**Kick-off: powered thumb grip assist orthosis, left hand**

Rehabilitation centres buy this through public health tenders. Their clients have a spinal cord injury in the neck. They can move arm and wrist but cannot press the thumb against the side of the bent index finger, so they cannot hold a fork, a card or a cup. We will make a worn, battery-powered aid that does it. A therapist fits it, and the user wears it all day. Plan for 100 a year.

**Grip**
- Thumb press of 7 N when closed, holding an object of 0.7 kg.
- The thumb swings through at least 50 mm and closes in 3 s unloaded.
- If power fails in a grip, at least 5 N stays on.
- A stuck command must not run on, nor block the opposite motion.

**Wearing**
- Hand breadths of 70 to 95 mm.
- The wrist bends freely. Nothing reaches more than 25 mm into the palm from either edge.
- At most 40 mm above the back of the hand. Anything worn elsewhere is at most 20 mm thick, to go under a sleeve.
- At most 140 g in all, 75 g of it on the hand.
- Controls and fastenings work with a knuckle, at 6 N or less.
- A thin cord can be tied on, so that a dropped unit stays with the user.

**Use**
- 8 hours and 500 grips on a charge; overnight charging by USB-C.
- Sweat, and splashes at a sink. Textiles come off for washing.
- IEC 60601-1 for electrical safety, ISO 10993 for skin contact.

We have a workshop for orthopaedic aids, with lathes, mills, thermoforming, laminating, sewing and an electronics bench. Regular suppliers cover printing in plastics and metal, moulding, casting, sheet metal, springs, rubber, cut foam, circuit boards and cable sets.

The designer's answer:

## What 7 N at the thumb asks of the drive

The thumb swings about an axis along the hand, beside the index metacarpal. The pad presses 58 mm from that pivot on a small hand and 64 mm with the longest rod. The pivot therefore needs 7 × 64 = 450 N mm, about 0.45 N m. A lift of 0.7 kg between two faces needs friction of 6.9 / (2 × 7) = 0.49, which skin on a dry object can give.

Two other needs steer the layout: the grip must outlast the power, and the wrist must stay free.

| Choice | Taken | Alternative, and why it loses |
|---|---|---|
| Drive | Lead-screw actuator across the back of the hand, pushing a lever | A gear motor on the pivot needs 0.45 N m and a brake or worm, all beside the thumb web. A pull cable from the forearm needs a return for opening, and wrist bending changes its length |
| Actuator's stance | Flat, motor beside the screw | With the motor above the screw, the roof rises 11 mm and the latch on it stands 46 mm high; the limit is 40 |
| Battery and electronics | On the forearm, one cable over the wrist | On the hand they add about 35 g to 68 g; the limit is 75 g |
| Hold on the hand | Hook in the thumb web, sliding clasp on the far edge | A strap round the hand crosses the whole palm |
| Ring's angle lock | Face teeth | Plain faces at 2.5 mm radius and friction 0.15 need 750 N from an M2 screw at stall |

## Lever and actuator

The bought actuator measures 42 mm between eyes, with 20 mm of stroke, 40 N rated, 50 N peak and 10 mm/s. Its rear eye sits 54.7 mm from the lever's pivot, and its rod pushes a 16 mm arm. The stroke turns the lever 78 degrees.

The effective arm is 11.0 mm open, 16 mm at mid stroke and 13.3 mm closed. The closed grip asks 450 / 13.3 = 34 N of the rated 40 with the longest rod, and 31 N on a small hand. At the fully open end the longest rod would ask 41 N, so a very wide object gets 40 × 11 / 64 = 6.9 N.

The lever head is milled from 6061-T6. It turns on two flanged acetal bushes over a 3 mm pin. Over the flanges it is 7.2 mm wide in a 7.6 mm slot.

A 4 mm stainless rod runs from the head to the thumb. Three lengths, each adjustable over 3 mm, set the ring's mount 32 to 39 mm from the pivot. At stall in mid stroke the pad sees 50 × 16 / 58 = 13.8 N:

- At the socket's mouth, 65 mm away: 900 N mm / 6.3 mm³ = 143 MPa.
- At the cross-pin hole, 32 mm away: 440 N mm / 2.3 mm³ = 190 MPa, without help from the sleeve.

Cold-drawn rod yields at about 500 MPa.

## A ring that sits at the thumb's angle

The band winds from the first phalanx over the nail's root, so the end joint cannot bend back. The press twists it on the rod's end with 7 × 20 = 140 N mm, or 280 at stall. A steel sleeve and a brass hub lock through 24 face teeth. The M2 screw clamps metal on metal, so creep in the nylon cannot loosen it. Backed out 0.5 mm, it frees the ring for four settings 15 degrees apart. A cross pin ends the range.

## One bracket from thumb web to clasp

Lever pivot and actuator mount stand in the same printed bracket, so the thrust never passes through a screwed joint. The clasp slides 24 mm on the bracket's 5.6 × 8 mm tongue and an aluminium bar. A latch bites over the first 12 mm in 2 mm steps. Three clasps cover breadths of 68 to 80, 76 to 88 and 84 to 96 mm.

The latch spring gives 6 N at 7.1 mm from the pin, and 8.4 N with the latch lifted. Pressed at the end of its block, 20 mm out, it releases with 2.1 to 3.0 N. At the block's middle, 12 mm out, that rises to 8.4 × 7.1 / 12 = 5.0 N. Hence the thin wire of 0.5 mm: a 10 N spring of 0.6 mm wire would ask 8 N there, and the limit is 6. Closer than 10 mm to the pin, the latch still takes more than 6 N.

## Materials at 100 a year

Moulds would serve only 100 sets a year, and clasps and rings vary with the user. The housings are therefore sintered in PA12. That asks for 0.1 to 0.3 mm between faces, reamed pivot holes, and clips and hooks that lie along the layers.

| Pieces | Material | Process |
|---|---|---|
| Hand bracket, cover, front plate, hatch, clasp, latch, thumb ring | PA12 | laser-sintered; pin and sleeve seats reamed or drilled |
| Controller base and lid, keys, power slider, strap loop | PA12 | laser-sintered |
| Lever head | aluminium 6061-T6 | milled |
| Guide bar | aluminium 6061-T6 | turned |
| Lever rod, cord eye | stainless 304 | bent, blackened |
| Latch spring | stainless 304 | coiled |
| Ring sleeve | stainless 303 | turned, teeth milled |
| Ring hub | brass C360 | turned, teeth milled |
| Pivot bushes | acetal | turned |
| Padding, liners, gasket, cell tape | foam | cut |
| Keypad film | PET | cut |
| Key seal, port seal | EPDM | cut |
| Strap | woven polyamide | cut hot, sewn |
| Two circuit boards | FR4 | etched, reflowed |

Actuator, pins, screws, inserts, connectors, switches, cell and finished cable are bought.

## Forearm controller and the wrist cable

The controller stacks a 550 mAh cell under the board, 17.6 mm high in all. A converter raises 3.7 V to 6.2 V, which leaves 6 V at the motor. Software ends each grip by current and position. Behind it, a hardware timer for each direction cuts a standing command after 5 to 7 s and leaves the other direction free. Work current (0.28 to 0.44 A) lies too near stall (0.55 A) for a fuse to tell them apart.

The 4.4 mm cable carries two motor cores and three for the position sensor. It bows over the wrist with about 30 mm to spare. Its grommet lies in a gland split between bracket and cover, so a finished, tested cable is laid in from above. A small board joins it to the actuator's ribbon, which keeps slack for the actuator's 5.4 degrees of rocking.

Foam, O-rings and rubber sheet close the controller. The power switch is potted.

## Assembly and service

1. Bush the head, fit the rod with its sleeve, pin the head to the actuator, and lay this drive in the bracket.
2. Push in the pivot pins. The front plate later shuts in one, and a rib in the cover the other.
3. Screw down the small board, plug ribbon and cable, then fit cover and front plate.
4. Slide on the clasp, and fit its stop screw, spring and latch.
5. Screw on the ring and stick in the foam.
6. Fill the controller's base, close the lid, and slip the sewn strap through its 4 mm slit.

For service the stop screw comes out, the clasp slides off, and after its four screws the cover lifts with the cable still plugged.

## Check against the brief

- **7 N closed:** to be tested. The longest rod asks 34 N of the rated 40, which leaves 6 N for pivot friction and the rod seal's drag.
- **0.7 kg:** to be tested; it needs friction of 0.49.
- **50 mm swing:** met, 56 mm at the ring's centre on the shortest setting.
- **3 s unloaded:** met, 20 / 10 = 2 s.
- **5 N without power:** to be tested. Screw and gears should hold 35 N, which gives 35 × 13.3 / 64 = 7.3 N.
- **Stuck command:** to be tested on the timers.
- **70 to 95 mm hands:** met with three clasps.
- **Free wrist:** to be tested; only the cable crosses it, and its 30 mm to spare must be tried with the wrist fully bent each way.
- **Palm:** met, 19 mm at the thumb web and about 10 mm at the far edge.
- **Heights:** met on the forearm, 17.6 mm. On the hand 35 mm as drawn (36 with the latch pressed), to be checked again with the drive's release.
- **Mass:** estimated at 120 g, about 68 g on the hand, without the hand unit's seals and the drive's release, for which 7 g is left there; to be weighed with them.
- **6 N controls:** to be tested. The latch takes 3.0 N at the end of its block and 5.0 N at the middle, but the third of the block nearest the pin still misses, with more than 6 N; the block must be cut back on that side to start 12 mm from the pin, which would open the spring's pocket, so it also needs a shorter spring of the same force. Its spring presses the pawl into the teeth with 6 × 7.1 / 19.5 = 2.2 N, and the pawl's bite must be tested with that. Keys have 2.6 N switches under rubber, to be tested, as are the power slider and the strap's closure.
- **Cord:** a wire eye on the cowl takes one of up to 1.9 mm; the hold of its glued legs in a drop is to be tested.
- **8 h and 500 grips:** to be tested; about 1.2 Wh of the cell's 2.0 Wh. At a steady 50 mA the 3.3 V electronics alone would take 3.3 × 0.05 × 8 = 1.3 Wh, so their mean current has to be worked out and kept within what the grips leave.
- **Overnight charge:** met, 550 / 200 = 2.8 h plus the taper. The low current keeps the cell cool on the skin.
- **Splashes:** controller to be tested. The hand unit misses: its lever slot is open. Before release, actuator and small board must each be sealed, so that water can run through harmlessly; the rod seal's drag on the thrust has to be worked out, and the whole spray-tested.
- **Sweat:** to be tested.
- **Washable textiles:** met; the strap slips off.
- **IEC 60601-1, ISO 10993:** to be tested.

Weak spots: the pad presses 20 mm ahead of the lever's plane, which tilts the bushes, puts about 60 N on the bracket's 1.6 mm front pin seat at stall (60 / (1.6 × 3) = 13 MPa) and tries to turn the rod under its set screw. Repeated grips at stall must show that bushes, seat and screw bear this before release. With a flat cell the ring cannot be driven open, so the unit must be taken off by its clasp. Meanwhile a thumb without feeling stays pressed, so before release to users the drive needs a way to free it without power, by a knuckle at 6 N or less, that keeps the 5 N hold until it is used; what this adds in mass and height has to be worked out. The model does not yet have these changes: it lacks the shorter latch block and spring, the seals for actuator and small board and the drive's release. Only one ring bore, 21 × 24.4 mm, is drawn; other thumbs need their own print.

design.py (build123d, millimetres) builds the pieces and their assembly, and ends with product, the parts list, where each made piece names the folder of its shop programs. Part 1 of 3:

FILE: design.py
"""Powered thumb orthosis for the left hand: hand unit, cable and forearm controller.

x runs along the hand towards the knuckles, y across it towards the little finger, z up.
"""
import functools
import math

from build123d import *


# ---------------------------------------------------------------- fasteners and fits
LEAD_IN = 0.3
M2_CLEAR, M2_HEAD, M2_SINK, M2_INSERT, M2_INSERT_DEPTH = 2.4, 4.48, 4.6, 3, 4.2
M2_D, M2_PITCH, M2_CORE = 2, 0.4, 1.6
M3_CLEAR, M3_SINK, M3_INSERT, M3_INSERT_DEPTH = 3.4, 6.72, 4, 5
FINE_D, FINE_PITCH, FINE_CORE, FINE_CLEAR, FINE_HEAD = 2.5, 0.45, 2.05, 2.9, 4.8  # M2.5
PIN_D, PIN_SEAT, PIN_SLIP, PIN_BORE = 3, 2.97, 3.03, 3.1  # ISO 2338 pins: tight in the fork, shut in their nylon lugs, running in the eyes
DOWEL_D, DOWEL_SEAT, DOWEL_BORE = 2, 1.98, 2.3  # the latch's solid ISO 2338 pin: tight in its reamed cheeks, running in the drilled ear
LONG_PIN, SHORT_PIN, END_PLAY = 14, 6, 0.3
SKIM = 0.1  # pivot holes are sintered so much too small, and drill or reamer clears them
CONTACT = 0.04  # by which a plug spreads its socket's springs

# ---------------------------------------------------------------- linkage
HEIGHT = 71.1  # top of the lever housing over the floor
DATUM = (5.5, -16.5)  # of the deck, from the housing's top corner on the thumb side (y, z)
SLOPE = 18  # the deck falls with the back of the hand; deck axes: x along, u across, w up
LEVER_X = -8  # plane of the linkage
SHORT_ARM, LONG_ARM = 16, 34  # P to A and P to T
PIVOT, REAR_MOUNT = (-1, -1.5), (52, 12.2)  # P and F (u, w)
RETRACTED, STROKE, STROKE_OUT = 42, 20, 11.5  # eye to eye; travel; travel as drawn
THRUST, PEAK_THRUST, SPEED, PINCH = 40, 50, 10, 7  # N, N, mm/s, N

# ---------------------------------------------------------------- actuator, laid flat
EYE_R, EYE_T, EYE_NECK = 2.8, 3.2, 9
ROD_D, TUBE_D, ROD_LENGTH = 5, 8, 32
CASE_START, TUBE_END, CASE_END, GEARS_END = 4, 37, 38, 13  # from F
CASE_W, GEARS_H, MOTOR_H, MOTOR_W, CASE_R = 21.5, 15, 12.6, 14.5, 5
RIBBON_AT, RIBBON_PITCH, RIBBON_T = 35.5, 1, 0.3  # five ways, their middle measured from F

# ---------------------------------------------------------------- lever
HEAD_T, FORK_W, FORK_DEPTH = 6.4, 3.6, 6.8
ARM_R, ARM_LEAN = 3.3, 14  # the arm P to A leans against the rod
BAR_LOW, BAR_HIGH = 11, 16.4
ROD_X, SOCKET_TOP, LUG_LENGTH = -22, 21.4, 4.8
KNEE_R, CORNER_R = 3, 1.7  # inside corners
GRUB_Y, GRUB_L = 19, 3  # set screw, with thread locker
FLAT_AT, ROD_TRAVEL = 1.5, 3  # its flat ends in two shoulders; right in, the closed thumb stays 3.5 off the web hook
ROD_SIZES = {"short": 0, "medium": 3, "long": 6}  # added length: together they set P to T from 32 to 39
BUSH_D, BUSH_PRESS, BUSH_FLANGE_D, BUSH_FLANGE_T, BUSH_L = 4.5, 0.06, 6.2, 0.4, 3
BUSH_BORE = 3.15  # closes to 3.07 as the bush is pressed in
WIRE_D, WIRE_BORE, BEND_R, BEND_ANGLE = 4, 4.03, 6, 66  # cold-drawn rod, 500 MPa at yield
STUB_FREE, STUB_T = 4, 8  # from the rod's corner to the ring's sleeve, and to T

# ---------------------------------------------------------------- thumb ring
BOSS_D, BOSS_END, BOSS_R, BOSS_RISE, RING_TWIST = 8.2, 10.8, 1.5, 17.7, 33
RING_BORE, RING_WALL = (21, 24.4), 2.5
SLEEVE_FLANGE_D, SLEEVE_FLANGE_T, RING_SCREW_L = 7.6, 0.7, 6
SLEEVE_D, SLEEVE_L, SLEEVE_BORE, SLEEVE_DEPTH, RING_SEAT = 5.95, 7.3, 4.1, 4.3, 6  # SLEEVE_L: to the middle of its teeth
HUB_D, HUB_PRESS, HUB_KNURL_L, HUB_FLANGE_D = 5.2, 0.06, 2.8, 5.8  # the knurl bears the stall's 280 N mm with 5 MPa
TEETH, TOOTH_ANGLE, CREST, TEETH_BORE, TEETH_RELIEF = 24, 60, 0.2, 4, 0.3  # face teeth of sleeve and hub, 15 degrees apart
RING_LIFT = 0.5  # with the screw so far out, the teeth pass each other
CROSS_PIN_D, CROSS_PIN_L, CROSS_PIN_AT, CROSS_PIN_TIP = 1.5, 6, 2.3, 3.8
SWIVEL = (-48, 3)  # four settings, each further from the web hook; the cross pin bars the next tooth towards it
# the band's rear and front edge along the thumb, by the angle from the boss over the nail side
BAND = [(-6, 0.9, 22), (2, 0.9, 27), (10, 2, 29.5), (26, 8.5, 31), (50, 15.5, 32.5), (90, 20, 35), (130, 22, 39), (165, 25, 39.5),
        (210, 26, 35), (260, 22, 29), (306, 13.5, 21), (332, 4, 12.5), (350, 0.9, 7)]
BAND_SECTIONS, BAND_R = 61, 0.8

# ---------------------------------------------------------------- lever housing and front plate
CORNER = 4
NOSE, NOSE_R, SCREW_CIRCLE = (28.7, -7.7), 9, 10
WEB, WEB_R, HOOK_END = (20, -33), 15.3, -80  # the hook round the thumb web
FACE_YAW, PLATE_T = 6, 2.5
SLOT_W, CHEEK_BACK, HOOK_BACK, SLOT_END = 7.6, -14, -12, 11.5
SLOT_FOOT = -28  # where the slot runs out on the thumb side
PEG_AT, PEG_D, PEG_L = -95, 2, 2.5  # locates the plate's tail
PIVOT_BOSS_D, PIVOT_BOSS_L = 5.6, 2  # closes the pivot's hole behind the rear cheek
RIM_R, SADDLE_R, DECK_R = 1.2, 1.5, 0.8  # edges towards the skin

# ---------------------------------------------------------------- deck and cover
WALL, GAP, SLIDE = 1.2, 0.2, 0.3  # SLIDE: a side, where sintered faces pass each other
DECK_LOW, DECK_TOP = 2.3, 3.5
FRONT_X, DECK_END = -2.3, 57
ROOF, LOW_ROOF, ROOF_STEP = 21.9, 19.6, (-8.5, -12.5)
COWL_SIDE, COWL_TOP, COWL_R, COWL_CROWN, SHOULDER_R = 3, 1, 7, 12, 3.5
COWL_REAR, SLANT_START, SLANT, SLANT_L = -53.5, 13, 58, 38  # the cowl's far wall runs at this angle to x
TUNNEL_BACK, TUNNEL_START = -27.3, 47.5
SKIRT = [(-38, -13.3), (-27, -17.5), (CHEEK_BACK, -20)]  # lower edge on the thumb side: x, z
COVER_SCREWS = [(-49.9, 5), (-20, 2.2), (-38.7, 29.8), (-23.6, 53.2)]
LUG_D, SEAT_TOP, LUG_TOP, LIP_W = 5.4, 5, 10.2, 0.9
MOUNT_R, MOUNT_BACK = 3.3, -14.3  # rear mount
TONGUE_X, TONGUE_Z, TONGUE_END, TONGUE_PLAY = (-9.7, -4.1), (3.9, 11.9), 86.5, 0.15  # the clasp's low guide
HATCH_AT, HATCH, HATCH_LAP, HATCH_T = (-39, 20), (19, 10.6), 1.2, 0.9
CLIP_SPAN, CLIP_Y, CLIP_T, CLIP_H, BARB_W, BARB = (-6.5, 4), 3.2, 1.6, 3.5, 2, 0.4
PRY_W, PRY_DEPTH = 5, 0.4
GATE_AT, GLAND_OUT, GLAND_W, GLAND_RISE = 32, 2.7, 22.8, 22  # along the far wall; the gland's mouth; its slope
GLAND_D, GLAND_L, GLAND_RUN, GLAND_BORE, GROMMET_OUT = 8.4, 10, 14, 6.4, 2  # GLAND_RUN: until it sinks into the roof
TOWER_DEPTH, TOWER_LAP = 5.5, 1.8  # the gland's lower half stands on the deck
ANCHOR_X, ANCHOR_W, ANCHOR_LOW = (-4.2, -1.4), 5.6, 14.5  # the grommet's tab, against pull and twist
EYE_AT, EYE_TILT, EYE_WIRE, EYE_BEND, EYE_FREE, EYE_SET = (COWL_REAR, 6.4, -9.7), -7, 1.5, 1.7, 8.5, 5  # cord eye
EYE_FOOT_L, EYE_FOOT, EYE_FOOT_TIP = 4, (8, 4.8), (6.8, 3.4)  # it grows out of the cowl's end
PAD_T, PAD_INSET, PAD_START, PAD_NOTCH = 2, 1.5, 13, 7
LINER_START, LINER_WING = 103, (-24, 19)  # in the web hook: its first angle; over the saddle, to this x and for so many degrees
CLASP_LINER_W, CLASP_LINER_RUN = 9, 4
ADAPTER_AT, BOARD_T, BOARD_R = (-37.5, 12.5, 8.5), 1, 1.5
ADAPTER = [(-9, -10.5), (9, -10.5), (9, 13.8), (-5.2, 13.8), (-9, 7.7)]  # its cut corner stays 0.8 off the cover's wall
ADAPTER_HOLES, ADAPTER_HOLE_D = [(-5.8, -7.3), (5.8, -7.3)], 2.4
RIBBON_CREST = (-30.8, 16.5, 16)  # its slack for the actuator's rocking
POST_D, POST_BORE, BOARD_SCREW_L = 4.6, 1.7, 6.5
RIBBON_SOCKET_AT, RIBBON_SOCKET, RIBBON_ROOM = (-3.4, 4), (10.2, 5.3, 1.9), (6.2, 3, 0.4)  # five ways at 1 mm pitch
CORE_SOCKET_AT, CORE_SOCKET, CORE_ROOM = (4.4, 10.8), (7, 4.25, 2.9), (5.2, 3, 2)  # JST SH, five ways, plugged from above

# ---------------------------------------------------------------- clasp and latch
BLOCK_W, BLOCK_TOP, BLOCK_R, COLLAR_START, COLLAR_R = 10.8, 27.3, 3.2, 40, 0.9
CLASP_CORNER, CLASP_SIDE = 81, (86.9, 12)
CLASP_AT, CLASP_T, CLASP_END = (70, -11), 3.6, -75  # hook round the little-finger edge; it reaches 9 under the palm
BREADTH, OPENING = 12, 24  # travel over which the pawl bites; whole travel, at which the hook's tip passes the widest hand
# the hook's shift and the growth of its radius, for hands of 68 to 80, 76 to 88 and 84 to 96
CLASP_SIZES = {"small": (-8, -1), "medium": (0, 0), "large": (8, 1.5)}
GUIDE_W, GUIDE_D, GUIDE_START, GUIDE_END = 23.4, 4.4, 26.8, 75
GUIDE_SEAT, GUIDE_BORE = 4.6, 4.8  # in the clasp; in the collar, wide enough for the tongue to bear first
GUIDE_CHAMFER, GUIDE_TAP, GUIDE_DRILL, GUIDE_FLOOR = 0.5, 5.5, 7.5, 2  # the bar's screwed end
STOP_U, STOP_D, STOP_L = 59.9, 2, 6  # screw in the tongue's groove
LATCH_AT, LATCH_W, LATCH_LIFT = (50.5, 29.5), 8, 8
BUTTON, BUTTON_TOP, TAB_END, TAB_LOW, TAB_TOP = (30.5, 46), 35, 72.5, 29.9, 32.9
EAR_W, EAR_R, CHEEK_R = 3, 2.2, 2.7  # the latch's cheeks keep 1.7 of wall round the pin
PAWL_U, PAWL_W, TOOTH_PITCH, TOOTH_DEPTH = 70, 4, 2, 1
PAWL_RAMP = (2.3, 2)  # past the last tooth the pawl rests on the guide bar, and the closing clasp lifts it by this ramp
UNDERCUT = 8  # the teeth's load points at the latch's pin, so it can't lift the pawl
SPRING_U, SPRING_SEAT = 43.4, 0.4
SPRING_D, SPRING_WIRE, SPRING_COILS, SPRING_L, SPRING_FREE = 4.2, 0.5, 4.5, 6.8, 9.3  # 6 N as fitted; the latch lifts with 5 N at the middle of the block

# ---------------------------------------------------------------- controller; origin: middle of the top face's wrist edge
BOX_AT, BOX_STANCE = (-167.3, 20, 49.2), (-9, 13, -14)  # as worn: yaw, pitch, roll
BOX_L, BOX_H, BOX_WALL, LID_T = 65, 17.6, 1.4, 1.6
TOP_HALF, FLANK, SEAM = 13, (18, -6.5), -7
LEDGE, LEDGE_UNDER, FOOT_HALF = (21.5, -8.6), (20.2, -10.8), 18
FILM, FILM_T, FILM_SEAT = (60, 22), 0.25, 0.6  # the rim round the seat keeps a flat edge off the keys
END_WALL, GASKET_T, GASKET_SEAT = 1.5, 1, 0.7  # the gasket is drawn unsqueezed
BOARD, BOARD_TOP, BOARD_HOLE_D = (61.4, 30), -6, 2.2
BOX_SCREW_X, BOX_SCREW_Y, BOX_BOSS_D, BOX_SCREW_L, BOX_SCREW_SINK = 4, 10, 4.8, 14, 0.6
SCREW_SEAL, SCREW_SEAL_DEPTH, BOSS_FOOT = (2, 0.8), 1.65, 0.8  # O-ring, which each head wedges into a pocket and squeezes by a fifth
BOX_LIPS = [(-1, (-8, -16)), (1, (-36, -48))]  # side and length
KEYS_X, KEY, KEY_SUNK, KEY_TRAVEL = (-51.5, -31.5, -12), (9, 5.6), 0.1, 0.25
KEY_PLAY, KEY_FLANGE = 0.3, (9.4, 7.4, 0.8)  # play under the lid, so that no tolerance holds a switch down
SEAL, SEAL_T = (52, 14), 0.5  # rubber sheet between keys and switches, bonded under the lid
SWITCH, SWITCH_H, PLUNGER_D = (4.2, 3.2, 1.7), 2.5, 2.4
LAMPS, LAMP_D, LAMP_HEAD = [(-21.5, 3), (-21.5, -4.5)], 3, (3.6, 0.5)
LAMP_L = 3.5  # the light pipes pass the key seal and end clear of the timers' capacitors
CELL, CELL_AT, TAPE_T = (25, 30, 8), (-19.2, 1.2), 0.5
SLIDER_AT, SLIDER, SLIDER_KNOB, SLIDER_TRAVEL = (-23, -14.5, -13), (8.5, 3.5, 3.7), (1.5, 3, 1.5), 2  # sealed 8.5 mm slide switch with angled pins
SLIDER_PINS, SLIDER_PIN_AT, SLIDER_PIN_L = 2, 1.2, 2.6  # pitch; from its back; length
SLIDER_WALL, CAP, CAP_RIBS = 1, (7, 3, 3.4), 2.2  # the cap on its knob, and the pitch of its ribs
MOAT, MOAT_DEPTH, POTTING_OVER = 0.7, 1.2, 0.5  # resin round the switch, against the wall, and over its pins
RELIEF, RELIEF_TIP_W, RELIEF_Z, TAIL, TAIL_GROOVES = (28, 14.5, 6.4), 10.5, -5, (14, 6.2, 5.8), (2.5, 6, 9.5)
NECK, COLLAR = (2.4, 10, 4), (1.6, 13, 5)  # the relief's neck in the lid's wall, and its collar behind it
USB_C, USB_C_MOUTH = (6.8, 8.94, 3.26), (6.2, 8.34, 2.56)  # sealed USB Type-C receptacle
PORT_SEAL_T, PORT_WEB, PORT_STRETCH = 1.5, 1, 0.05  # rubber collar on its nose
SQUEEZE, WEDGE = 0.2, 0.3  # the lid's two notches press collar and neck by so much, and spread towards the seam
CHARGE_SET, WIRE_NOTCH = 0.3, (14, 2)
CABLE_SOCKET_AT, CABLE_SOCKET, CABLE_ROOM = (-11.2, 9.6), (7.8, 4.5, 1.6), (6.6, 3.4, 1)  # five ways at 1.2 mm pitch
CELL_SOCKET_AT, CELL_SOCKET, CELL_ROOM = (-41, -9.3), (5.4, 4.5, 1.6), (4.2, 3.4, 1)  # three ways at 1.2 mm pitch
POWER_SOCKET_AT, POWER_SOCKET, POWER_ROOM = (-33, -9.3), (6.6, 4.5, 1.6), (5.4, 3.4, 1)  # four ways, so that the cell's plug won't fit
CORE_D, LEAD_PITCH, PLUG_PROUD, CORES_KNEE = 0.7, 1.2, 0.8, (-30.8, 28.5, 17.8)
CABLE_D, RIBS, RIB_PITCH, RIB_D, RIB_TAPER = 4.4, 9, 5, 7, (6, 0.8)  # it thins towards both ends: length, depth
RIBBED_FROM, RIBBED_TO, CABLE_KNEE = (-106, 25, 23), (-90, 61, 1), (-68, 71, -9)  # it bows over the wrist with 30 to spare

# ---------------------------------------------------------------- strap
STRAP_X, STRAP_W, STRAP_T, STRAP_Z, BRIDGE_HALF = -45.8, 25, 2, -14.4, 14.6
FOLD_R, TAIL_R = 3, 46
SLIT_W = 4  # in the bridge
# centre line from the middle of the controller, round the forearm: straight, then a turn with its radius
STRAP_RUN = [(BRIDGE_HALF, 80, FOLD_R), (39, 90, 42), (2, 65, 38), (2, 70, TAIL_R), (4, -180, FOLD_R), (4, -45, TAIL_R + 2 * FOLD_R)]
TAPE_ARC, LOOP_TAB, LOOP_SLOT, LOOP_RAIL, LOOP_BAR_W = 40, 14, 5, 2.6, 6.5  # closure
STITCH_D, STITCH_PITCH, STITCHES = 1.5, (7, 3.5), (2, 7)


# ---------------------------------------------------------------- places
def polar(r, angle, centre=(0, 0)):
    return (centre[0] + r * math.cos(math.radians(angle)), centre[1] + r * math.sin(math.radians(angle)))


def heading(start, end):
    return math.degrees(math.atan2(end[1] - start[1], end[0] - start[0]))


def on_deck(y, z):
    """A point of the upright section in deck coordinates."""
    p = Vector(y - DATUM[0], z - DATUM[1]).rotate(Axis.Z, SLOPE)
    return (p.X, p.Y)


def arm_angle(out):
    """Direction of P to A on the deck, with the rod so far out."""
    base, length = math.dist(PIVOT, REAR_MOUNT), RETRACTED + out
    return heading(PIVOT, REAR_MOUNT) + math.degrees(math.acos((base**2 + SHORT_ARM**2 - length**2) / (2 * base * SHORT_ARM)))


def across(x):
    return Plane.YZ.offset(x)


def level(z):
    return Plane.XY.offset(z)


def upright(x):
    """The section at x in y and z, seen from a piece that is built on the deck."""
    return Plane(TILT.inverse() * across(x).location)


TILT = Location((0, *DATUM), (-SLOPE, 0, 0))
HAND = Pos(0, 0, HEIGHT)
DECK = HAND * TILT
LINKAGE = DECK * across(LEVER_X).location
ROD_END = polar(SHORT_ARM, arm_angle(STROKE_OUT), PIVOT)
ACTUATOR = LINKAGE * Location(REAR_MOUNT, heading(ROD_END, REAR_MOUNT))
LEVER = LINKAGE * Location(PIVOT, arm_angle(STROKE_OUT) - 90 - ARM_LEAN)
HEAD_A = polar(SHORT_ARM, 90 + ARM_LEAN)
HEAD_HOLES = [((0, 0), BUSH_D), (HEAD_A, PIN_SEAT)]
FORK_START, FORK_FLOOR = HEAD_A[0] - EYE_R - 0.3, HEAD_A[1] - FORK_DEPTH
ROD_TOP, STUB_L = SOCKET_TOP + LEAD_IN, STUB_FREE + SLEEVE_DEPTH
GRUB = Location((ROD_X, GRUB_Y, 0), (0, 90, 0))
FLAT_Y = (GRUB_Y - FINE_D / 2 - ROD_TRAVEL, GRUB_Y + FINE_D / 2 + 0.05)
ROD_CORNER = -math.sqrt(LONG_ARM**2 - ROD_X**2) + STUB_T * math.cos(math.radians(BEND_ANGLE))
CROSS_PIN = Rot(0, 0, sum(SWIVEL) / 2) * Location((0, 0, CROSS_PIN_AT), (90, 0, 0))  # its z points at the thumb, in the middle of the ring's setting
HUB_L = BOSS_END - SLEEVE_L
ROOT_SLOPE = math.tan(math.pi / (2 * TEETH)) / math.tan(math.radians(TOOTH_ANGLE / 2))  # the teeth's roots run to one point on the axis
BEND_LEG = BEND_R * math.tan(math.radians(BEND_ANGLE / 2))
STUB = Location((ROD_X, ROD_CORNER, 0), (90 - BEND_ANGLE, 0, 0)) * Location((0, 0, STUB_FREE), (0, 0, RING_TWIST))
RING = LEVER * STUB
FACE = Plane(Rot(0, 0, -FACE_YAW) * Plane.YZ.location)
FACE_SCREWS = [polar(SCREW_CIRCLE / 2, angle, NOSE) for angle in (0, 120, 240)]
PEG = polar((WEB[0] + WEB_R) / 2, PEG_AT, WEB)
GUIDE_L, CLASP_R = GUIDE_END - GUIDE_START, DECK_LOW - CLASP_AT[1]
HOOK = TOOTH_DEPTH * math.tan(math.radians(UNDERCUT))
SLANT_CORNER = (COWL_REAR, SLANT_START)
PLAN = [(TUNNEL_BACK, DECK_END, 4), (TUNNEL_BACK, TUNNEL_START, 3), (*polar(SLANT_L, SLANT, SLANT_CORNER), 4), (*SLANT_CORNER, 10)]  # rear edge: x, u, radius
GATE = Location(polar(GATE_AT, SLANT, SLANT_CORNER), SLANT + 90)  # on the far wall, its x pointing out
GLAND = GATE * Location((GLAND_OUT, 0, GLAND_W), (0, 90 - GLAND_RISE, 0))
GLAND_SPLIT = Plane(GLAND * Rot(0, -90, 0))
STOP = Location((LEVER_X - BLOCK_W / 2, STOP_U, sum(TONGUE_Z) / 2), (0, -90, 0))
LATCH_PIN = across(LEVER_X).location * Pos(*LATCH_AT)
CORD_EYE = Location(EYE_AT, (0, EYE_TILT, 0))
HATCH_PLACE = Location((*HATCH_AT, ROOF), (0, 0, SLANT))
BOX = HAND * Pos(BOX_AT) * Rot(0, 0, BOX_STANCE[0]) * Rot(0, BOX_STANCE[1], 0) * Rot(BOX_STANCE[2], 0, 0)
BOX_SCREWS = [(x, y) for x in (-BOX_SCREW_X, BOX_SCREW_X - BOX_L) for y in (-BOX_SCREW_Y, BOX_SCREW_Y)]
BOX_FLOOR = BOARD_TOP - BOARD_T - 0.8 - CELL[2] - TAPE_T
RIM, SEAL_TOP = SEAM - GASKET_SEAT, BOARD_TOP + SWITCH_H + SEAL_T
SLOT_FRONT, SLOT_BACK = LEVER_X + SLOT_W / 2, LEVER_X - SLOT_W / 2
MOUNT_GAP = EYE_T + 2 * SLIDE
PIVOT_PIN_X, MOUNT_PIN_X = CHEEK_BACK - 0.7, FRONT_X - WALL - LONG_PIN  # their rear ends; each stands out of its lug for pliers
PIN_HOLES = [(across(FRONT_X).location * Pos(*PIVOT), FRONT_X - PIVOT_PIN_X),
             (across(MOUNT_BACK).location * Pos(*REAR_MOUNT) * Rot(180, 0, 0), MOUNT_PIN_X + LONG_PIN - MOUNT_BACK)]
BELOW, ABOVE = (Align.CENTER, Align.CENTER, Align.MAX), (Align.CENTER, Align.CENTER, Align.MIN)


def strap_stations():
    """Place and heading at each end of the strap's straights and turns, from the middle of the controller."""
    point, course, stations = (0, STRAP_Z), 180, []
    for straight, turn, radius in STRAP_RUN:
        start = polar(straight, course, point)
        side = math.copysign(90, turn)
        centre = polar(radius, course + side, start)
        point = polar(radius, course - side + turn, centre)
        stations.append(dict(start=start, middle=polar(radius, course - side + turn / 2, centre), end=point, centre=centre, heading=course))
        course += turn
    return stations


STATIONS = strap_stations()
LOOP_BAR, FAR_CORNER = STATIONS[4]["centre"], (BRIDGE_HALF + 1.5, STRAP_Z)
LOOP_SPAN = math.dist(LOOP_BAR, FAR_CORNER)
FAR_SLOPE = math.degrees(math.atan2(FAR_CORNER[1] - LOOP_BAR[1], LOOP_BAR[0] - FAR_CORNER[0]) + math.asin(STRAP_T / LOOP_SPAN))
FAR_LENGTH = math.sqrt(LOOP_SPAN**2 - STRAP_T**2) - FOLD_R - LOOP_SLOT
FAR_LEG = FOLD_R * math.tan(math.radians(FAR_SLOPE / 2))
STRAP = BOX * across(STRAP_X).location


# ---------------------------------------------------------------- shared outlines
def rounded(points):
    """A closed outline through (a, b) or (a, b, corner radius)."""
    with BuildSketch() as s:
        Polygon(*[p[:2] for p in points], align=None)
        for p in points:
            if len(p) > 2:
                fillet(s.vertices().sort_by_distance((*p[:2], 0))[0], p[2])
    face = s.face()
    return face if face.normal_at().Z > 0 else -face


def mirrored(half):
    return half + [(-p[0], *p[1:]) for p in reversed(half)]


def housing_outline():
    """The C of lever housing and front plate, in y and z."""
    outer = WEB[0]
    with BuildSketch() as s:
        with BuildLine():
            RadiusArc((0, -CORNER), (CORNER, 0), CORNER)
            Line((CORNER, 0), polar(NOSE_R, 93, NOSE))
            ThreePointArc(polar(NOSE_R, 93, NOSE), polar(NOSE_R, 0, NOSE), polar(NOSE_R, -84, NOSE))
            Line(polar(NOSE_R, -84, NOSE), polar(WEB_R, 96, WEB))
            ThreePointArc(polar(WEB_R, 96, WEB), polar(WEB_R, 180, WEB), polar(WEB_R, HOOK_END, WEB))
            tip = polar((outer - WEB_R) / 2, HOOK_END + 90, polar((outer + WEB_R) / 2, HOOK_END, WEB))
            ThreePointArc(polar(WEB_R, HOOK_END, WEB), tip, polar(outer, HOOK_END, WEB))
            ThreePointArc(polar(outer, HOOK_END, WEB), polar(outer, -135, WEB), (0, WEB[1]))
            Line((0, WEB[1]), (0, -CORNER))
        make_face()
    face = s.face()
    return face if face.normal_at().Z > 0 else -face


def deck_outline(inset=0):
    """The deck seen from above, running on past the thumb side."""
    face = rounded([(FRONT_X, -20), (FRONT_X, DECK_END), *PLAN, (COWL_REAR, -20)])
    return Face(face.outer_wire().offset_2d(-inset, kind=Kind.INTERSECTION)) if inset else face


@functools.cache
def cowl(inset=0):
    """The skin of cowl and actuator tunnel; with an inset, the room in it."""
    side, top, roof = COWL_SIDE + inset, COWL_TOP - inset, ROOF - inset
    corner = on_deck(side, top)
    crease = (corner[0] + (roof - corner[1]) / math.tan(math.radians(SLOPE)), roof)
    with BuildPart() as p:
        with BuildSketch(across(0)):
            add(rounded([on_deck(side, -25), (*corner, COWL_R - inset), (*crease, COWL_CROWN - inset), (DECK_END + 5, roof), (DECK_END + 5, -10)]))
        extrude(amount=COWL_REAR - 5)
        with BuildSketch(level(DECK_LOW)):
            add(deck_outline(inset))
        extrude(amount=ROOF, mode=Mode.INTERSECT)
        rim = [e for e in p.edges() if (e @ 0.5).X < FRONT_X - inset - 0.1 and (e @ 0.5).Z > DECK_LOW + 0.1
               and ((e @ 0.5).Z > roof - 0.01 or abs((e @ 0.5).X - COWL_REAR - inset) < 0.01 and abs((e % 0.5).Z) < 0.99 or (e @ 0.5).Z > roof - 1)
               and deck_outline(inset).outer_wire().distance_to(((e @ 0.5).X, (e @ 0.5).Y, 0)) < 0.01]
        fillet(rim, SHOULDER_R - inset)
        # the roof steps down over the actuator's tube
        shift = inset * math.tan(math.atan2(ROOF - LOW_ROOF, ROOF_STEP[0] - ROOF_STEP[1]) / 2)
        with BuildSketch(Plane.XZ.offset(-SLOT_END)):
            Polygon((ROOF_STEP[0] - shift, LOW_ROOF - inset), (1, LOW_ROOF - inset), (1, ROOF + 2), (ROOF_STEP[1] - shift, ROOF + 2), (ROOF_STEP[1] - shift, roof), align=None)
        extrude(amount=-DECK_END, mode=Mode.SUBTRACT)
    return p.part


def block(x, y, z):
    """A box between pairs of coordinates."""
    return Solid.make_box(abs(x[1] - x[0]), abs(y[1] - y[0]), abs(z[1] - z[0]), Plane((min(x), min(y), min(z))))


def face_place(y, z, depth=0):
    """A place on the front plate's face, its z pointing out."""
    return FACE.location * Pos(y / math.cos(math.radians(FACE_YAW)), z, -depth)


# ---------------------------------------------------------------- hand unit
def make_hand_bracket():
    """Deck, lever housing, thumb-web hook and rear mount in one, so that the thrust closes in one piece."""
    back = TILT.inverse()
    with BuildPart() as p:
        add(lever_housing())
        add(deck_plate())
        add(saddle())
        add(pivot_boss())
        add(block((SLOT_FRONT + 0.6, FRONT_X), (SLOT_END, DECK_END - WALL - GAP), (DECK_TOP, LOW_ROOF - WALL - GAP)))
        # room for lever, rod and tube
        with BuildSketch(across(SLOT_BACK)):
            Polygon(on_deck(-2, SLOT_FOOT - 1), on_deck(5.5, -22.5), (SLOT_END, DECK_TOP), (SLOT_END, 40), (-25, 40), align=None)
            with Locations(on_deck(*WEB)):
                Circle(WEB_R + 1.4, mode=Mode.SUBTRACT)
        extrude(amount=SLOT_W, mode=Mode.SUBTRACT)
        add(block((CHEEK_BACK - 1, SLOT_FRONT + 0.6), (SLOT_END, 40), (DECK_TOP, 40)), mode=Mode.SUBTRACT)
        add(rear_mount())
        # lip that locates the cover, lower half of the gland, screw seats, posts of the adapter board
        lip = (cowl(WALL + GAP) - cowl(WALL + GAP + LIP_W).moved(Pos(0, 0, -0.1))) & block((COWL_REAR, CHEEK_BACK - 1), (3, DECK_END), (DECK_TOP, SEAT_TOP - 0.3))
        add(lip)
        add(gland_tower())
        with BuildSketch(level(DECK_TOP)):
            with Locations(COVER_SCREWS):
                Circle(LUG_D / 2)
        add(extrude(amount=SEAT_TOP - DECK_TOP, mode=Mode.PRIVATE) & cowl(WALL + GAP))
        with Locations([Location((x, u, DECK_LOW), (180, 0, 0)) for x, u in COVER_SCREWS]):
            CounterSinkHole(M2_CLEAR / 2, M2_SINK / 2, SEAT_TOP - DECK_LOW, 90)
        with Locations([(ADAPTER_AT[0] + x, ADAPTER_AT[1] + u, ADAPTER_AT[2]) for x, u in ADAPTER_HOLES]):
            Cylinder(POST_D / 2, ADAPTER_AT[2] - DECK_TOP, align=BELOW)
            Cylinder(POST_BORE / 2, ADAPTER_AT[2] - DECK_LOW, align=BELOW, mode=Mode.SUBTRACT)
        with Locations((ADAPTER_AT[0] + 2, ADAPTER_AT[1] + CORE_SOCKET_AT[1], ADAPTER_AT[2])):
            Box(2 * CORE_SOCKET[0] - 2, WALL, ADAPTER_AT[2] - DECK_TOP, align=BELOW)
        # pivot holes, inserts and peg hole
        for mouth, depth in PIN_HOLES:
            with Locations(mouth):
                CounterSinkHole((PIN_SLIP - SKIM) / 2, PIN_SLIP / 2 + LEAD_IN, depth, 90)
        with Locations([back * face_place(y, z, PLATE_T) for y, z in FACE_SCREWS]):
            Cylinder(M3_INSERT / 2, 2 * M3_INSERT_DEPTH, mode=Mode.SUBTRACT)
        with Locations(back * face_place(*PEG, PLATE_T)):
            Cylinder(PEG_D / 2 + 0.15, 2 * PEG_L + 1, mode=Mode.SUBTRACT)
    return p.part


def lever_housing():
    """The C behind the front plate. It narrows into the hook, and its rim towards the thumb web is round."""
    back = TILT.inverse()
    with BuildPart() as p:
        with BuildSketch(upright(CHEEK_BACK - 1)):
            add(housing_outline())
        extrude(amount=20)
        with BuildSketch(Plane(back * Plane.XZ.location)):
            add(rounded([(CHEEK_BACK, 10), (CHEEK_BACK, SKIRT[-1][1] - 2, 10), (HOOK_BACK, SLOT_FOOT - 3, 10), (HOOK_BACK, -60), (-20, -60), (-20, 10)]))
        extrude(amount=40, both=True, mode=Mode.SUBTRACT)
        fillet([e for e in p.edges() if e.bounding_box().max.X < HOOK_BACK + 0.01 and abs(housing_outline().outer_wire().distance_to(on_face(e @ 0.5))) < 0.01], RIM_R)
        split(bisect_by=Plane(back * FACE.offset(-PLATE_T).location), keep=Keep.BOTTOM)
    return p.part


def on_face(point):
    """A point of the deck, as it lies in the housing's outline."""
    _, y, z = (TILT * Pos(point)).position
    return (y, z, 0)


def pivot_boss():
    with BuildPart() as p:
        with Locations(across(CHEEK_BACK).location * Pos(*PIVOT)):
            Cylinder(PIVOT_BOSS_D / 2, 2 * PIVOT_BOSS_L)
        fillet(p.faces().sort_by(Axis.X)[0].edges(), RIM_R)
    return p.part


def deck_plate():
    with BuildPart() as p:
        add(cowl() & block((COWL_REAR - 1, 0), (-20, DECK_END), (0, DECK_TOP)))
        fillet(p.faces().sort_by(Axis.Z)[0].edges(), DECK_R)
        add(block((HOOK_BACK, 0), (-20, SLOT_END - 2), (0, DECK_TOP)), mode=Mode.SUBTRACT)
    return p.part


def rear_mount():
    """The fork for the actuator's eye, and the deep tongue on which the clasp slides."""
    u, w = REAR_MOUNT
    with BuildPart() as p:
        add(block(TONGUE_X, (u, TONGUE_END), TONGUE_Z))
        chamfer(p.edges().group_by(Axis.Y)[-1], 0.6)
        add(block(TONGUE_X, (u, DECK_END), (DECK_TOP, TONGUE_Z[0])))
        with BuildSketch(across(MOUNT_BACK)):
            with Locations(REAR_MOUNT):
                Circle(MOUNT_R)
                Rectangle(2 * MOUNT_R, w - DECK_TOP, align=(Align.CENTER, Align.MAX))
        extrude(amount=SLOT_FRONT + 0.6 - MOUNT_BACK)
        # the fork's cheeks spread at the top
        with BuildSketch(Plane.XZ.offset(-u - MOUNT_R)):
            with Locations((LEVER_X, w)):
                add(rounded(mirrored([(MOUNT_GAP / 2, -MOUNT_R), (MOUNT_GAP / 2, MOUNT_R - 0.8), (MOUNT_GAP / 2 + 0.5, MOUNT_R)])))
        extrude(amount=3 * MOUNT_R, mode=Mode.SUBTRACT)
        with BuildSketch(across(TONGUE_X[0])):
            with Locations((STOP_U + OPENING / 2 - 0.5, sum(TONGUE_Z) / 2)):
                SlotOverall(OPENING + STOP_D + 1, STOP_D + 2 * SLIDE)
        extrude(amount=STOP.position.X + STOP_L + 0.5 - TONGUE_X[0], mode=Mode.SUBTRACT)
    return p.part


def gland_boss(length):
    with BuildPart() as p:
        with Locations(GLAND):
            Cylinder(GLAND_D / 2, length, align=BELOW)
    return p.part


def anchor(play=0):
    """The grommet's tab, or with play its pocket."""
    half = ANCHOR_W / 2 + play
    return GATE * block((ANCHOR_X[0] - play, ANCHOR_X[1] + play), (-half, half), (ANCHOR_LOW - play, ROOF + 5))


def gland_tower():
    """It fills the gate in the cover's far wall, so that the finished cable is laid in from above."""
    half = GLAND_D / 2
    with BuildPart() as p:
        add(GATE * block((-TOWER_DEPTH, 0), (-half, half), (DECK_TOP, ROOF + 2)))
        add(gland_boss(GLAND_L))
        add((GATE * block((-2 * WALL - GAP, 0), (-half - TOWER_LAP, half + TOWER_LAP), (DECK_TOP, ANCHOR_LOW))) & cowl(WALL + GAP))
        split(bisect_by=GLAND_SPLIT, keep=Keep.BOTTOM)
        add(GATE * block((-2 * GLAND_L, -TOWER_DEPTH), (-GLAND_D, GLAND_D), (0, ROOF + 2)), mode=Mode.SUBTRACT)
        with Locations(GLAND):
            Cylinder(GLAND_BORE / 2, 2 * GLAND_L + 4, mode=Mode.SUBTRACT)
        add(anchor(0.1), mode=Mode.SUBTRACT)
        add(GATE * block((-TOWER_DEPTH, -WALL), (WALL - half, half - WALL), (DECK_TOP, ANCHOR_LOW - WALL)), mode=Mode.SUBTRACT)
    return p.part


def saddle():
    """The skirt under the deck that lies against the index metacarpal."""
    with BuildPart() as p:
        with BuildSketch(Plane(TILT.inverse() * Plane.XZ.offset(-COWL_SIDE).location)):
            add(rounded([(SKIRT[0][0] - 10, -8), (*SKIRT[0], 10), (*SKIRT[1], 20), (*SKIRT[2], 5), (HOOK_BACK, SKIRT[2][1]), (HOOK_BACK, -8)]))
        extrude(amount=-WEB_R - 5)
        fillet([e for e in p.edges() if on_face(e @ 0.5)[0] < COWL_SIDE + 0.01 and on_face(e @ 0.5)[1] < -8.1 and (e @ 0.5).X < HOOK_BACK - 0.01], SADDLE_R)
        with BuildSketch(upright(0)):
            with Locations(WEB):
                Circle(WEB_R)
        extrude(amount=COWL_REAR, mode=Mode.SUBTRACT)
        with Locations((*COVER_SCREWS[1], DECK_LOW)):
            Cylinder(M2_SINK / 2 + 0.1, WEB_R, align=BELOW, mode=Mode.SUBTRACT)
        low = [e for e in p.edges() if on_face(e @ 0.5)[1] < SKIRT[1][1] and (e @ 0.5).X < CHEEK_BACK - 1 and (e @ 0.5).Z < DECK_LOW - 0.1]
        fillet([e for e in low if e.geom_type == GeomType.ELLIPSE and on_face(e @ 0.5)[0] > COWL_SIDE + SADDLE_R + 0.1], DECK_R)
        split(bisect_by=level(DECK_TOP), keep=Keep.BOTTOM)
    return p.part


def collar():
    """The barrel round the guide bar, on the cover's roof."""
    with BuildPart() as p:
        with BuildSketch(Plane.XZ.offset(-COLLAR_START)):
            with Locations((LEVER_X, 0)):
                add(rounded(mirrored([(BLOCK_W / 2, LOW_ROOF - 1), (BLOCK_W / 2, BLOCK_TOP, BLOCK_R)])))
        extrude(amount=COLLAR_START - DECK_END)
        fillet([e for f in p.faces().filter_by(Axis.Y) for e in f.edges() if (e @ 0.5).Z > LOW_ROOF], COLLAR_R)
    return p.part


def eye_foot():
    """The tapered foot of the cord eye, which stays clear of the deck's edge."""
    place = TILT.inverse() * CORD_EYE
    with BuildPart() as p:
        for x, size in ((WALL / 2, EYE_FOOT), (-EYE_FOOT_L, EYE_FOOT_TIP)):
            with BuildSketch(Plane(place * across(x).location)):
                SlotOverall(*size, rotation=90)
        loft()
        add(block((COWL_REAR - GAP, 0), (-20, 20), (-5, DECK_TOP)), mode=Mode.SUBTRACT)
    return p.part


def make_cover():
    """Cowl over the adapter board, tunnel over the actuator, and the collar of guide bar and latch."""
    with BuildPart() as p:
        add(cowl())
        # bridge that closes the lever housing beyond the slot
        with BuildSketch(upright(CHEEK_BACK)):
            add(housing_outline())
        add(extrude(amount=SLOT_FRONT + 0.5 - CHEEK_BACK, mode=Mode.PRIVATE) & block((CHEEK_BACK, 0), (SLOT_END, 40), (LOW_ROOF - 1, 40)))
        add(collar())
        with BuildSketch(across(LEVER_X)):
            with Locations(LATCH_AT):
                Circle(EAR_R)
                Rectangle(2 * EAR_R, LATCH_AT[1] - BLOCK_TOP + 0.5, align=(Align.CENTER, Align.MAX))
        extrude(amount=EAR_W / 2, both=True)
        add(gland_boss(GLAND_RUN))
        add(cowl(WALL), mode=Mode.SUBTRACT)
        # upper half of the gland, over the gate that the bracket's tower fills
        add(gland_boss(GLAND_L))
        gate = GATE * block((-2 * GLAND_L, GLAND_L), (-GLAND_D / 2 - SLIDE, GLAND_D / 2 + SLIDE), (0, ROOF + 5))
        add(gate.split(GLAND_SPLIT.offset(GAP), Keep.BOTTOM), mode=Mode.SUBTRACT)
        with Locations(GLAND):
            Cylinder(GLAND_BORE / 2, 2 * GLAND_RUN, mode=Mode.SUBTRACT)
        split(bisect_by=level(DECK_TOP), keep=Keep.TOP)
        # what the bracket takes up: lever housing, front wall and tongue
        add(block((CHEEK_BACK - SLIDE, 5), (-25, SLOT_END + SLIDE), (0, 40)), mode=Mode.SUBTRACT)
        add(block((SLOT_FRONT + 0.6 - SLIDE, 5), (0, DECK_END - WALL), (0, LOW_ROOF - WALL)), mode=Mode.SUBTRACT)
        add(block((SLOT_FRONT + 0.6 - SLIDE, 5), (0, on_deck(*NOSE)[0] + NOSE_R + SLIDE), (0, 40)), mode=Mode.SUBTRACT)
        add(block((TONGUE_X[0] - SLIDE, 5), (REAR_MOUNT[0], DECK_END + 1), (0, TONGUE_Z[1] + SLIDE)), mode=Mode.SUBTRACT)
        # rib that shuts in the rear mount's pin
        keeper = MOUNT_PIN_X - END_PLAY
        add(block((keeper - WALL, keeper), (REAR_MOUNT[0] - PIN_D / 2, DECK_END), (REAR_MOUNT[1] - PIN_D, ROOF)) & cowl(WALL / 2))
        x, u = COVER_SCREWS[1]
        add(block((x - WALL, x + WALL), (-10, u), (SEAT_TOP, LUG_TOP + 2)) & cowl(WALL / 2))
        with Locations([(x, u, SEAT_TOP) for x, u in COVER_SCREWS]):
            Cylinder(LUG_D / 2, LUG_TOP - SEAT_TOP, align=ABOVE)
            Cylinder(M2_INSERT / 2, M2_INSERT_DEPTH, align=ABOVE, mode=Mode.SUBTRACT)
        add(block((COWL_REAR + 0.8, COWL_REAR + EYE_SET + 1.2), (-4.4, 1.3), (DECK_TOP, LUG_TOP + 1)) & cowl(WALL / 2))
        add(eye_foot())
        with Locations([TILT.inverse() * CORD_EYE * Location((EYE_SET, 0, z), (0, 90, 0)) for z in (-EYE_BEND, EYE_BEND)]):
            Cylinder(EYE_WIRE / 2 + 0.05, EYE_SET + EYE_FOOT_L + 1, align=BELOW, mode=Mode.SUBTRACT)
        with BuildSketch(Plane(HATCH_PLACE)):
            SlotOverall(HATCH[0] - 2 * HATCH_LAP, HATCH[1] - 2 * HATCH_LAP)
        extrude(amount=3, both=True, mode=Mode.SUBTRACT)
        with Locations(HATCH_PLACE * Pos(0, HATCH[1] / 2 - HATCH_LAP + 0.4, -PRY_DEPTH)):
            Box(PRY_W, PRY_W, 1, align=(Align.CENTER, Align.MIN, Align.MIN), mode=Mode.SUBTRACT)
        with Locations(Location((LEVER_X, DECK_END, GUIDE_W), (-90, 0, 0))):
            CounterSinkHole(GUIDE_BORE / 2, GUIDE_BORE / 2 + LEAD_IN, DECK_END - COLLAR_START, 90)
        # the ear's bore, and a hollow on each side of it for the latch's cheeks
        with Locations(LATCH_PIN):
            Cylinder((DOWEL_BORE - SKIM) / 2, LATCH_W, mode=Mode.SUBTRACT)
        with Locations([LATCH_PIN * Rot(turn, 0, 0) * Pos(0, 0, EAR_W / 2) for turn in (0, 180)]):
            Cylinder(CHEEK_R + SLIDE, BLOCK_W / 2, align=ABOVE, mode=Mode.SUBTRACT)
        with Locations((LEVER_X, SPRING_U, BLOCK_TOP - SPRING_SEAT)):
            Cylinder(SPRING_D / 2 + 0.15, 1, align=ABOVE, mode=Mode.SUBTRACT)
    return p.part


def make_front_plate():
    with BuildPart() as p:
        with BuildSketch(across(-5)):
            add(housing_outline())
        extrude(amount=12)
        split(bisect_by=FACE, keep=Keep.BOTTOM)
        split(bisect_by=FACE.offset(-PLATE_T), keep=Keep.TOP)
        fillet(p.faces().sort_by(Axis(FACE.origin, FACE.z_dir))[-1].edges(), 0.6)
        with Locations(face_place(*PEG, PLATE_T)):
            Cylinder(PEG_D / 2, PEG_L, align=BELOW)
        with Locations([face_place(y, z) for y, z in FACE_SCREWS]):
            CounterSinkHole(M3_CLEAR / 2, M3_SINK / 2, PLATE_T + 1, 90)
        # pocket over the end of the pivot pin
        with Locations(TILT * across(PIVOT_PIN_X + LONG_PIN + END_PLAY).location * Pos(*PIVOT)):
            Cylinder(PIN_D / 2 + SLIDE, 3, align=BELOW, mode=Mode.SUBTRACT)
    return p.part


def make_hatch():
    """Black lid over the ribbon socket. Its two clips hold by faces at 45 degrees, so a fingernail lifts it."""
    length, width = HATCH[0] - 2 * HATCH_LAP - GAP, HATCH[1] - 2 * HATCH_LAP - GAP
    root, tip = CLIP_SPAN
    edge, foot = HATCH[1] / 2 - HATCH_LAP, -0.5 - CLIP_H
    with BuildPart() as p:
        with BuildSketch():
            SlotOverall(*HATCH)
        extrude(amount=HATCH_T)
        fillet(p.faces().sort_by(Axis.Z)[-1].edges(), 0.5)
        # a spigot at each end; the deeper one carries the clips, which are free along their length
        for span, depth in (((-length, root), foot), ((tip + 1, length), -WALL)):
            with BuildSketch():
                SlotOverall(length, width)
            add(extrude(amount=depth, mode=Mode.PRIVATE) & block(span, (-width, width), (foot, 0)))
        for side in (-1, 1):
            add(block(CLIP_SPAN, (side * (CLIP_Y - CLIP_T), side * CLIP_Y), (foot, -0.5)))
            with BuildSketch(across(tip)):
                barb = [(CLIP_Y, -0.5), (edge - WALL + 0.5, -0.5), (edge + BARB, -WALL - BARB), (edge + BARB, -WALL - BARB - 0.3), (CLIP_Y, foot)]
                add(rounded([(side * y, z) for y, z in barb]))
            extrude(amount=-BARB_W)
    return p.part


def make_cord_eye():
    with BuildPart() as p:
        with BuildLine(Plane.XZ) as path:
            Line((EYE_SET, EYE_BEND), (-EYE_FREE, EYE_BEND))
            ThreePointArc((-EYE_FREE, EYE_BEND), (-EYE_FREE - EYE_BEND, 0), (-EYE_FREE, -EYE_BEND))
            Line((-EYE_FREE, -EYE_BEND), (EYE_SET, -EYE_BEND))
        with BuildSketch(Plane((EYE_SET, 0, EYE_BEND), z_dir=(1, 0, 0))):
            Circle(EYE_WIRE / 2)
        sweep(path=path.line)
    return p.part


def pad_outline():
    """Notched, so that the cover's screws stay in reach."""
    with BuildSketch() as s:
        add(deck_outline(PAD_INSET))
        split(bisect_by=Plane.XZ.offset(-PAD_START), keep=Keep.BOTTOM)
        with Locations(COVER_SCREWS):
            Circle(PAD_NOTCH / 2, mode=Mode.SUBTRACT)
    return s.face()


def make_padding():
    with BuildPart() as p:
        extrude(pad_outline(), PAD_T, dir=(0, 0, 1))
    return p.part


def make_web_liner():
    """Foam in the hook, with a wing over the saddle; origin on the hook's axis, z along the hand."""
    with BuildPart() as p:
        for rear, arc in ((HOOK_BACK, 360 + HOOK_END - LINER_START), LINER_WING):
            with BuildSketch(Plane.XZ):
                with Locations((WEB_R, FRONT_X)):
                    Rectangle(PAD_T, FRONT_X - rear, align=Align.MAX)
            revolve(revolution_arc=arc)
    return p.part


def make_clasp_liner():
    """Foam in the clasp's hook; origin on the hook's axis, z along the hand."""
    middle = CLASP_R - PAD_T / 2
    with BuildPart() as p:
        with BuildSketch():
            with BuildLine() as path:
                Line((-CLASP_LINER_RUN, middle), (0, middle))
                CenterArc((0, 0), middle, 90, CLASP_END - 90)
            trace(path.wire(), PAD_T)
        extrude(amount=CLASP_LINER_W / 2, both=True)
    return p.part

def make_clasp(size="medium"):
    """Hook round the little-finger edge. It slides on tongue and guide bar, and the latch bites its teeth."""
    shift, growth = CLASP_SIZES[size]
    centre, start, inner = (CLASP_AT[0] + shift - growth, CLASP_AT[1] - growth), DECK_END, CLASP_R + growth
    outer = inner + CLASP_T
    corner, side = (CLASP_CORNER + max(shift, 0), BLOCK_TOP), (CLASP_SIDE[0] + max(shift, 0), CLASP_SIDE[1])
    foot = (side[0], DECK_LOW)
    tangent = heading(centre, foot) - math.degrees(math.acos(outer / math.dist(centre, foot)))
    with BuildPart() as p:
        with BuildSketch(across(LEVER_X)) as s:
            with BuildLine():
                Polyline(polar(inner, 90, centre), (start, DECK_LOW), (start, BLOCK_TOP), corner, side, *[foot][:shift < 0], polar(outer, tangent, centre))
                ThreePointArc(polar(outer, tangent, centre), polar(outer, (tangent + CLASP_END) / 2, centre), polar(outer, CLASP_END, centre))
                tip = polar(CLASP_T / 2, CLASP_END - 90, polar(inner + CLASP_T / 2, CLASP_END, centre))
                ThreePointArc(polar(outer, CLASP_END, centre), tip, polar(inner, CLASP_END, centre))
                ThreePointArc(polar(inner, CLASP_END, centre), polar(inner, 0, centre), polar(inner, 90, centre))
            make_face()
            for point, radius in ((corner, 5), (side, 20), (foot, 5))[:2 + (shift < 0)]:
                fillet(s.vertices().sort_by_distance((*point, 0))[0], radius)
        extrude(amount=BLOCK_W / 2, both=True)
        fillet([e for f in p.faces().filter_by(Axis.X) for e in f.edges() if (e @ 0.5).Y > start + 0.1], 1.5)
        # its edges at the seam are rounded like the collar's
        with BuildSketch(level(BLOCK_TOP)):
            with Locations((LEVER_X, start)):
                Rectangle(BLOCK_W + 1, COLLAR_R, align=(Align.CENTER, Align.MIN))
                RectangleRounded(BLOCK_W, BLOCK_W, COLLAR_R, align=(Align.CENTER, Align.MIN), mode=Mode.SUBTRACT)
        extrude(amount=DECK_LOW - BLOCK_TOP, mode=Mode.SUBTRACT)
        # two rooms, open towards the cover: the lower one fits the tongue and runs right through, and the upper one saves weight
        add(block((TONGUE_X[0] - SLIDE, TONGUE_X[1] + SLIDE), (start, side[0] + 1), (TONGUE_Z[0] - TONGUE_PLAY, TONGUE_Z[1] + TONGUE_PLAY)), mode=Mode.SUBTRACT)
        with BuildSketch(across(LEVER_X)):
            low, high = TONGUE_Z[1] + TONGUE_PLAY + WALL, GUIDE_W - GUIDE_SEAT / 2 - WALL
            add(rounded([(start, low), (side[0] - 2.4, low, 1), (side[0] - 4.9, high, 2), (start, high)]))
        extrude(amount=BLOCK_W / 2 - WALL, both=True, mode=Mode.SUBTRACT)
        with BuildSketch(across(LEVER_X)):
            with Locations([(PAWL_U - k * TOOTH_PITCH, BLOCK_TOP) for k in range(BREADTH // TOOTH_PITCH + 1)]):
                add(rounded([(0, 0), (-HOOK, -TOOTH_DEPTH), (0.3, -TOOTH_DEPTH), (TOOTH_PITCH - 0.5, 0)]))
        extrude(amount=PAWL_W / 2 + 0.3, both=True, mode=Mode.SUBTRACT)
        with Locations(STOP):
            Cylinder(M2_INSERT / 2, M2_INSERT_DEPTH, align=BELOW, mode=Mode.SUBTRACT)
        with Locations(Location((LEVER_X, start, GUIDE_W), (90, 0, 0))):
            CounterSinkHole(GUIDE_SEAT / 2, GUIDE_SEAT / 2 + LEAD_IN, GUIDE_END - start, 90)
        with Locations(Location((LEVER_X, GUIDE_END + GUIDE_FLOOR, GUIDE_W), (-90, 0, 0))):
            Cylinder(FINE_CLEAR / 2, GUIDE_FLOOR, align=BELOW, mode=Mode.SUBTRACT)
            Cylinder(FINE_HEAD / 2, side[0] - GUIDE_END, align=ABOVE, mode=Mode.SUBTRACT)
    return p.part


def make_guide_bar():
    with BuildPart() as p:
        Cylinder(GUIDE_D / 2, GUIDE_L, align=ABOVE)
        chamfer(p.edges().filter_by(GeomType.CIRCLE), GUIDE_CHAMFER)
        with Locations((0, 0, GUIDE_L)):
            Cylinder(FINE_D / 2, GUIDE_TAP, align=BELOW, mode=Mode.SUBTRACT)
            Cylinder(FINE_CORE / 2, GUIDE_DRILL, align=BELOW, mode=Mode.SUBTRACT)
    return p.part


def make_latch():
    """Rocker: pressing the raised block lifts the pawl under the flat tab."""
    heel = Vector(COLLAR_START + COLLAR_R + 0.3 - LATCH_AT[0], BLOCK_TOP - LATCH_AT[1]).rotate(Axis.Z, -LATCH_LIFT) + Vector(*LATCH_AT)
    with BuildPart() as p:
        with BuildSketch(across(LEVER_X)):
            add(rounded([(BUTTON[0], TAB_LOW, 0.8), (heel.X - 2, TAB_LOW), (heel.X, heel.Y), (LATCH_AT[0] - 2, BLOCK_TOP + 0.5), (LATCH_AT[0] + 1.5, BLOCK_TOP + 0.3, 1),
                         (LATCH_AT[0] + 4.5, TAB_LOW, 2), (TAB_END, TAB_LOW, 1.2), (TAB_END, TAB_TOP, 1.2), (BUTTON[1] + 1, TAB_TOP, 0.6), (BUTTON[1] + 0.6, BUTTON_TOP, 0.8), (BUTTON[0], BUTTON_TOP, 0.8)]))
            with Locations(LATCH_AT):
                Circle(CHEEK_R)
        extrude(amount=LATCH_W / 2, both=True)
        fillet([e for f in p.faces().filter_by(Axis.X) for e in f.edges()], 0.5)
        # the pawl, on a rib that stiffens the tab against the spring
        with BuildSketch(across(LEVER_X)):
            foot = BLOCK_TOP - TOOTH_DEPTH
            add(rounded([(PAWL_U - HOOK, foot), (PAWL_U + 0.3, foot), (PAWL_U + PAWL_RAMP[0], foot + PAWL_RAMP[1]), (PAWL_U + PAWL_RAMP[0], TAB_LOW + 1.2),
                         (LATCH_AT[0], TAB_LOW), (LATCH_AT[0], BLOCK_TOP + 0.4), (PAWL_U - 1, BLOCK_TOP + 1.2), (PAWL_U + HOOK / 2, BLOCK_TOP + TOOTH_DEPTH / 2)]))
        extrude(amount=PAWL_W / 2, both=True)
        with BuildSketch(across(LEVER_X)):
            with Locations(LATCH_AT):
                Circle(EAR_R + 0.3)
                Rectangle(2 * EAR_R + 1.2, 4, align=(Align.CENTER, Align.MAX))
        extrude(amount=EAR_W / 2 + SLIDE, both=True, mode=Mode.SUBTRACT)
        # the pin's seat; its lead-in is finished with the reaming
        with Locations(LATCH_PIN * Pos(0, 0, LATCH_W / 2)):
            CounterSinkHole(DOWEL_SEAT / 2, DOWEL_SEAT / 2 + LEAD_IN - SKIM, LATCH_W, 90)
        with Locations((LEVER_X, SPRING_U, BLOCK_TOP - SPRING_SEAT + SPRING_L)):
            Cylinder(SPRING_D / 2 + 0.3, SPRING_L, align=BELOW, mode=Mode.SUBTRACT)
    return p.part


def make_latch_spring():
    return tube(SPRING_D, SPRING_D - 2 * SPRING_WIRE, SPRING_L)


def head_outline():
    with BuildSketch() as s:
        with Locations(polar(SHORT_ARM / 2, 90 + ARM_LEAN)):
            SlotCenterToCenter(SHORT_ARM, 2 * ARM_R, rotation=90 + ARM_LEAN)
        end, lug = ROD_X - HEAD_T / 2, ROD_X + LUG_LENGTH
        add(rounded([(end, BAR_LOW), (HEAD_A[0], BAR_LOW), (HEAD_A[0], BAR_HIGH), (lug, BAR_HIGH, CORNER_R), (lug, SOCKET_TOP, 0.6), (end, SOCKET_TOP)]))
        fillet(s.vertices().sort_by_distance((HEAD_A[0] - 2, BAR_LOW, 0))[0], KNEE_R)
        fillet(s.vertices().sort_by_distance((HEAD_A[0] - ARM_R, BAR_HIGH, 0))[0], KNEE_R)
    return s.face()


def make_lever_head():
    """Arm from P to the fork at A, and the bar that carries the rod's socket."""
    with BuildPart() as p:
        extrude(head_outline(), HEAD_T / 2, both=True)
        with BuildSketch(Plane.XZ):
            with Locations((ROD_X, 0)):
                Rectangle(HEAD_T, 2 * HEAD_T, align=(Align.MAX, Align.CENTER))
                Circle(HEAD_T / 2, mode=Mode.SUBTRACT)
        extrude(amount=-SOCKET_TOP, mode=Mode.SUBTRACT)
        with BuildSketch(Plane.XZ.offset(-FORK_FLOOR)):
            with Locations((FORK_START + SHORT_ARM / 2, 0)):
                SlotCenterToCenter(SHORT_ARM, FORK_W)
        extrude(amount=-SHORT_ARM, mode=Mode.SUBTRACT)
        for centre, d in HEAD_HOLES:
            with Locations(Location((*centre, HEAD_T / 2)), Location((*centre, -HEAD_T / 2), (180, 0, 0))):
                CounterSinkHole(d / 2, d / 2 + LEAD_IN, HEAD_T / 2, 90)
        with Locations(Location((ROD_X, SOCKET_TOP, 0), (-90, 0, 0))):
            CounterSinkHole(WIRE_BORE / 2, WIRE_BORE / 2 + LEAD_IN, SOCKET_TOP, 90)
        with Locations(GRUB):
            Cylinder(FINE_D / 2, LUG_LENGTH + 1.5, align=ABOVE, mode=Mode.SUBTRACT)
    return p.part


def make_pivot_bush():
    with BuildPart() as p:
        Cylinder((BUSH_D + BUSH_PRESS) / 2, BUSH_L, align=BELOW)
        chamfer(p.edges().filter_by(GeomType.CIRCLE).sort_by(Axis.Z)[0], LEAD_IN)
        Cylinder(BUSH_FLANGE_D / 2, BUSH_FLANGE_T, align=ABOVE)
        Hole(BUSH_BORE / 2)
    return p.part
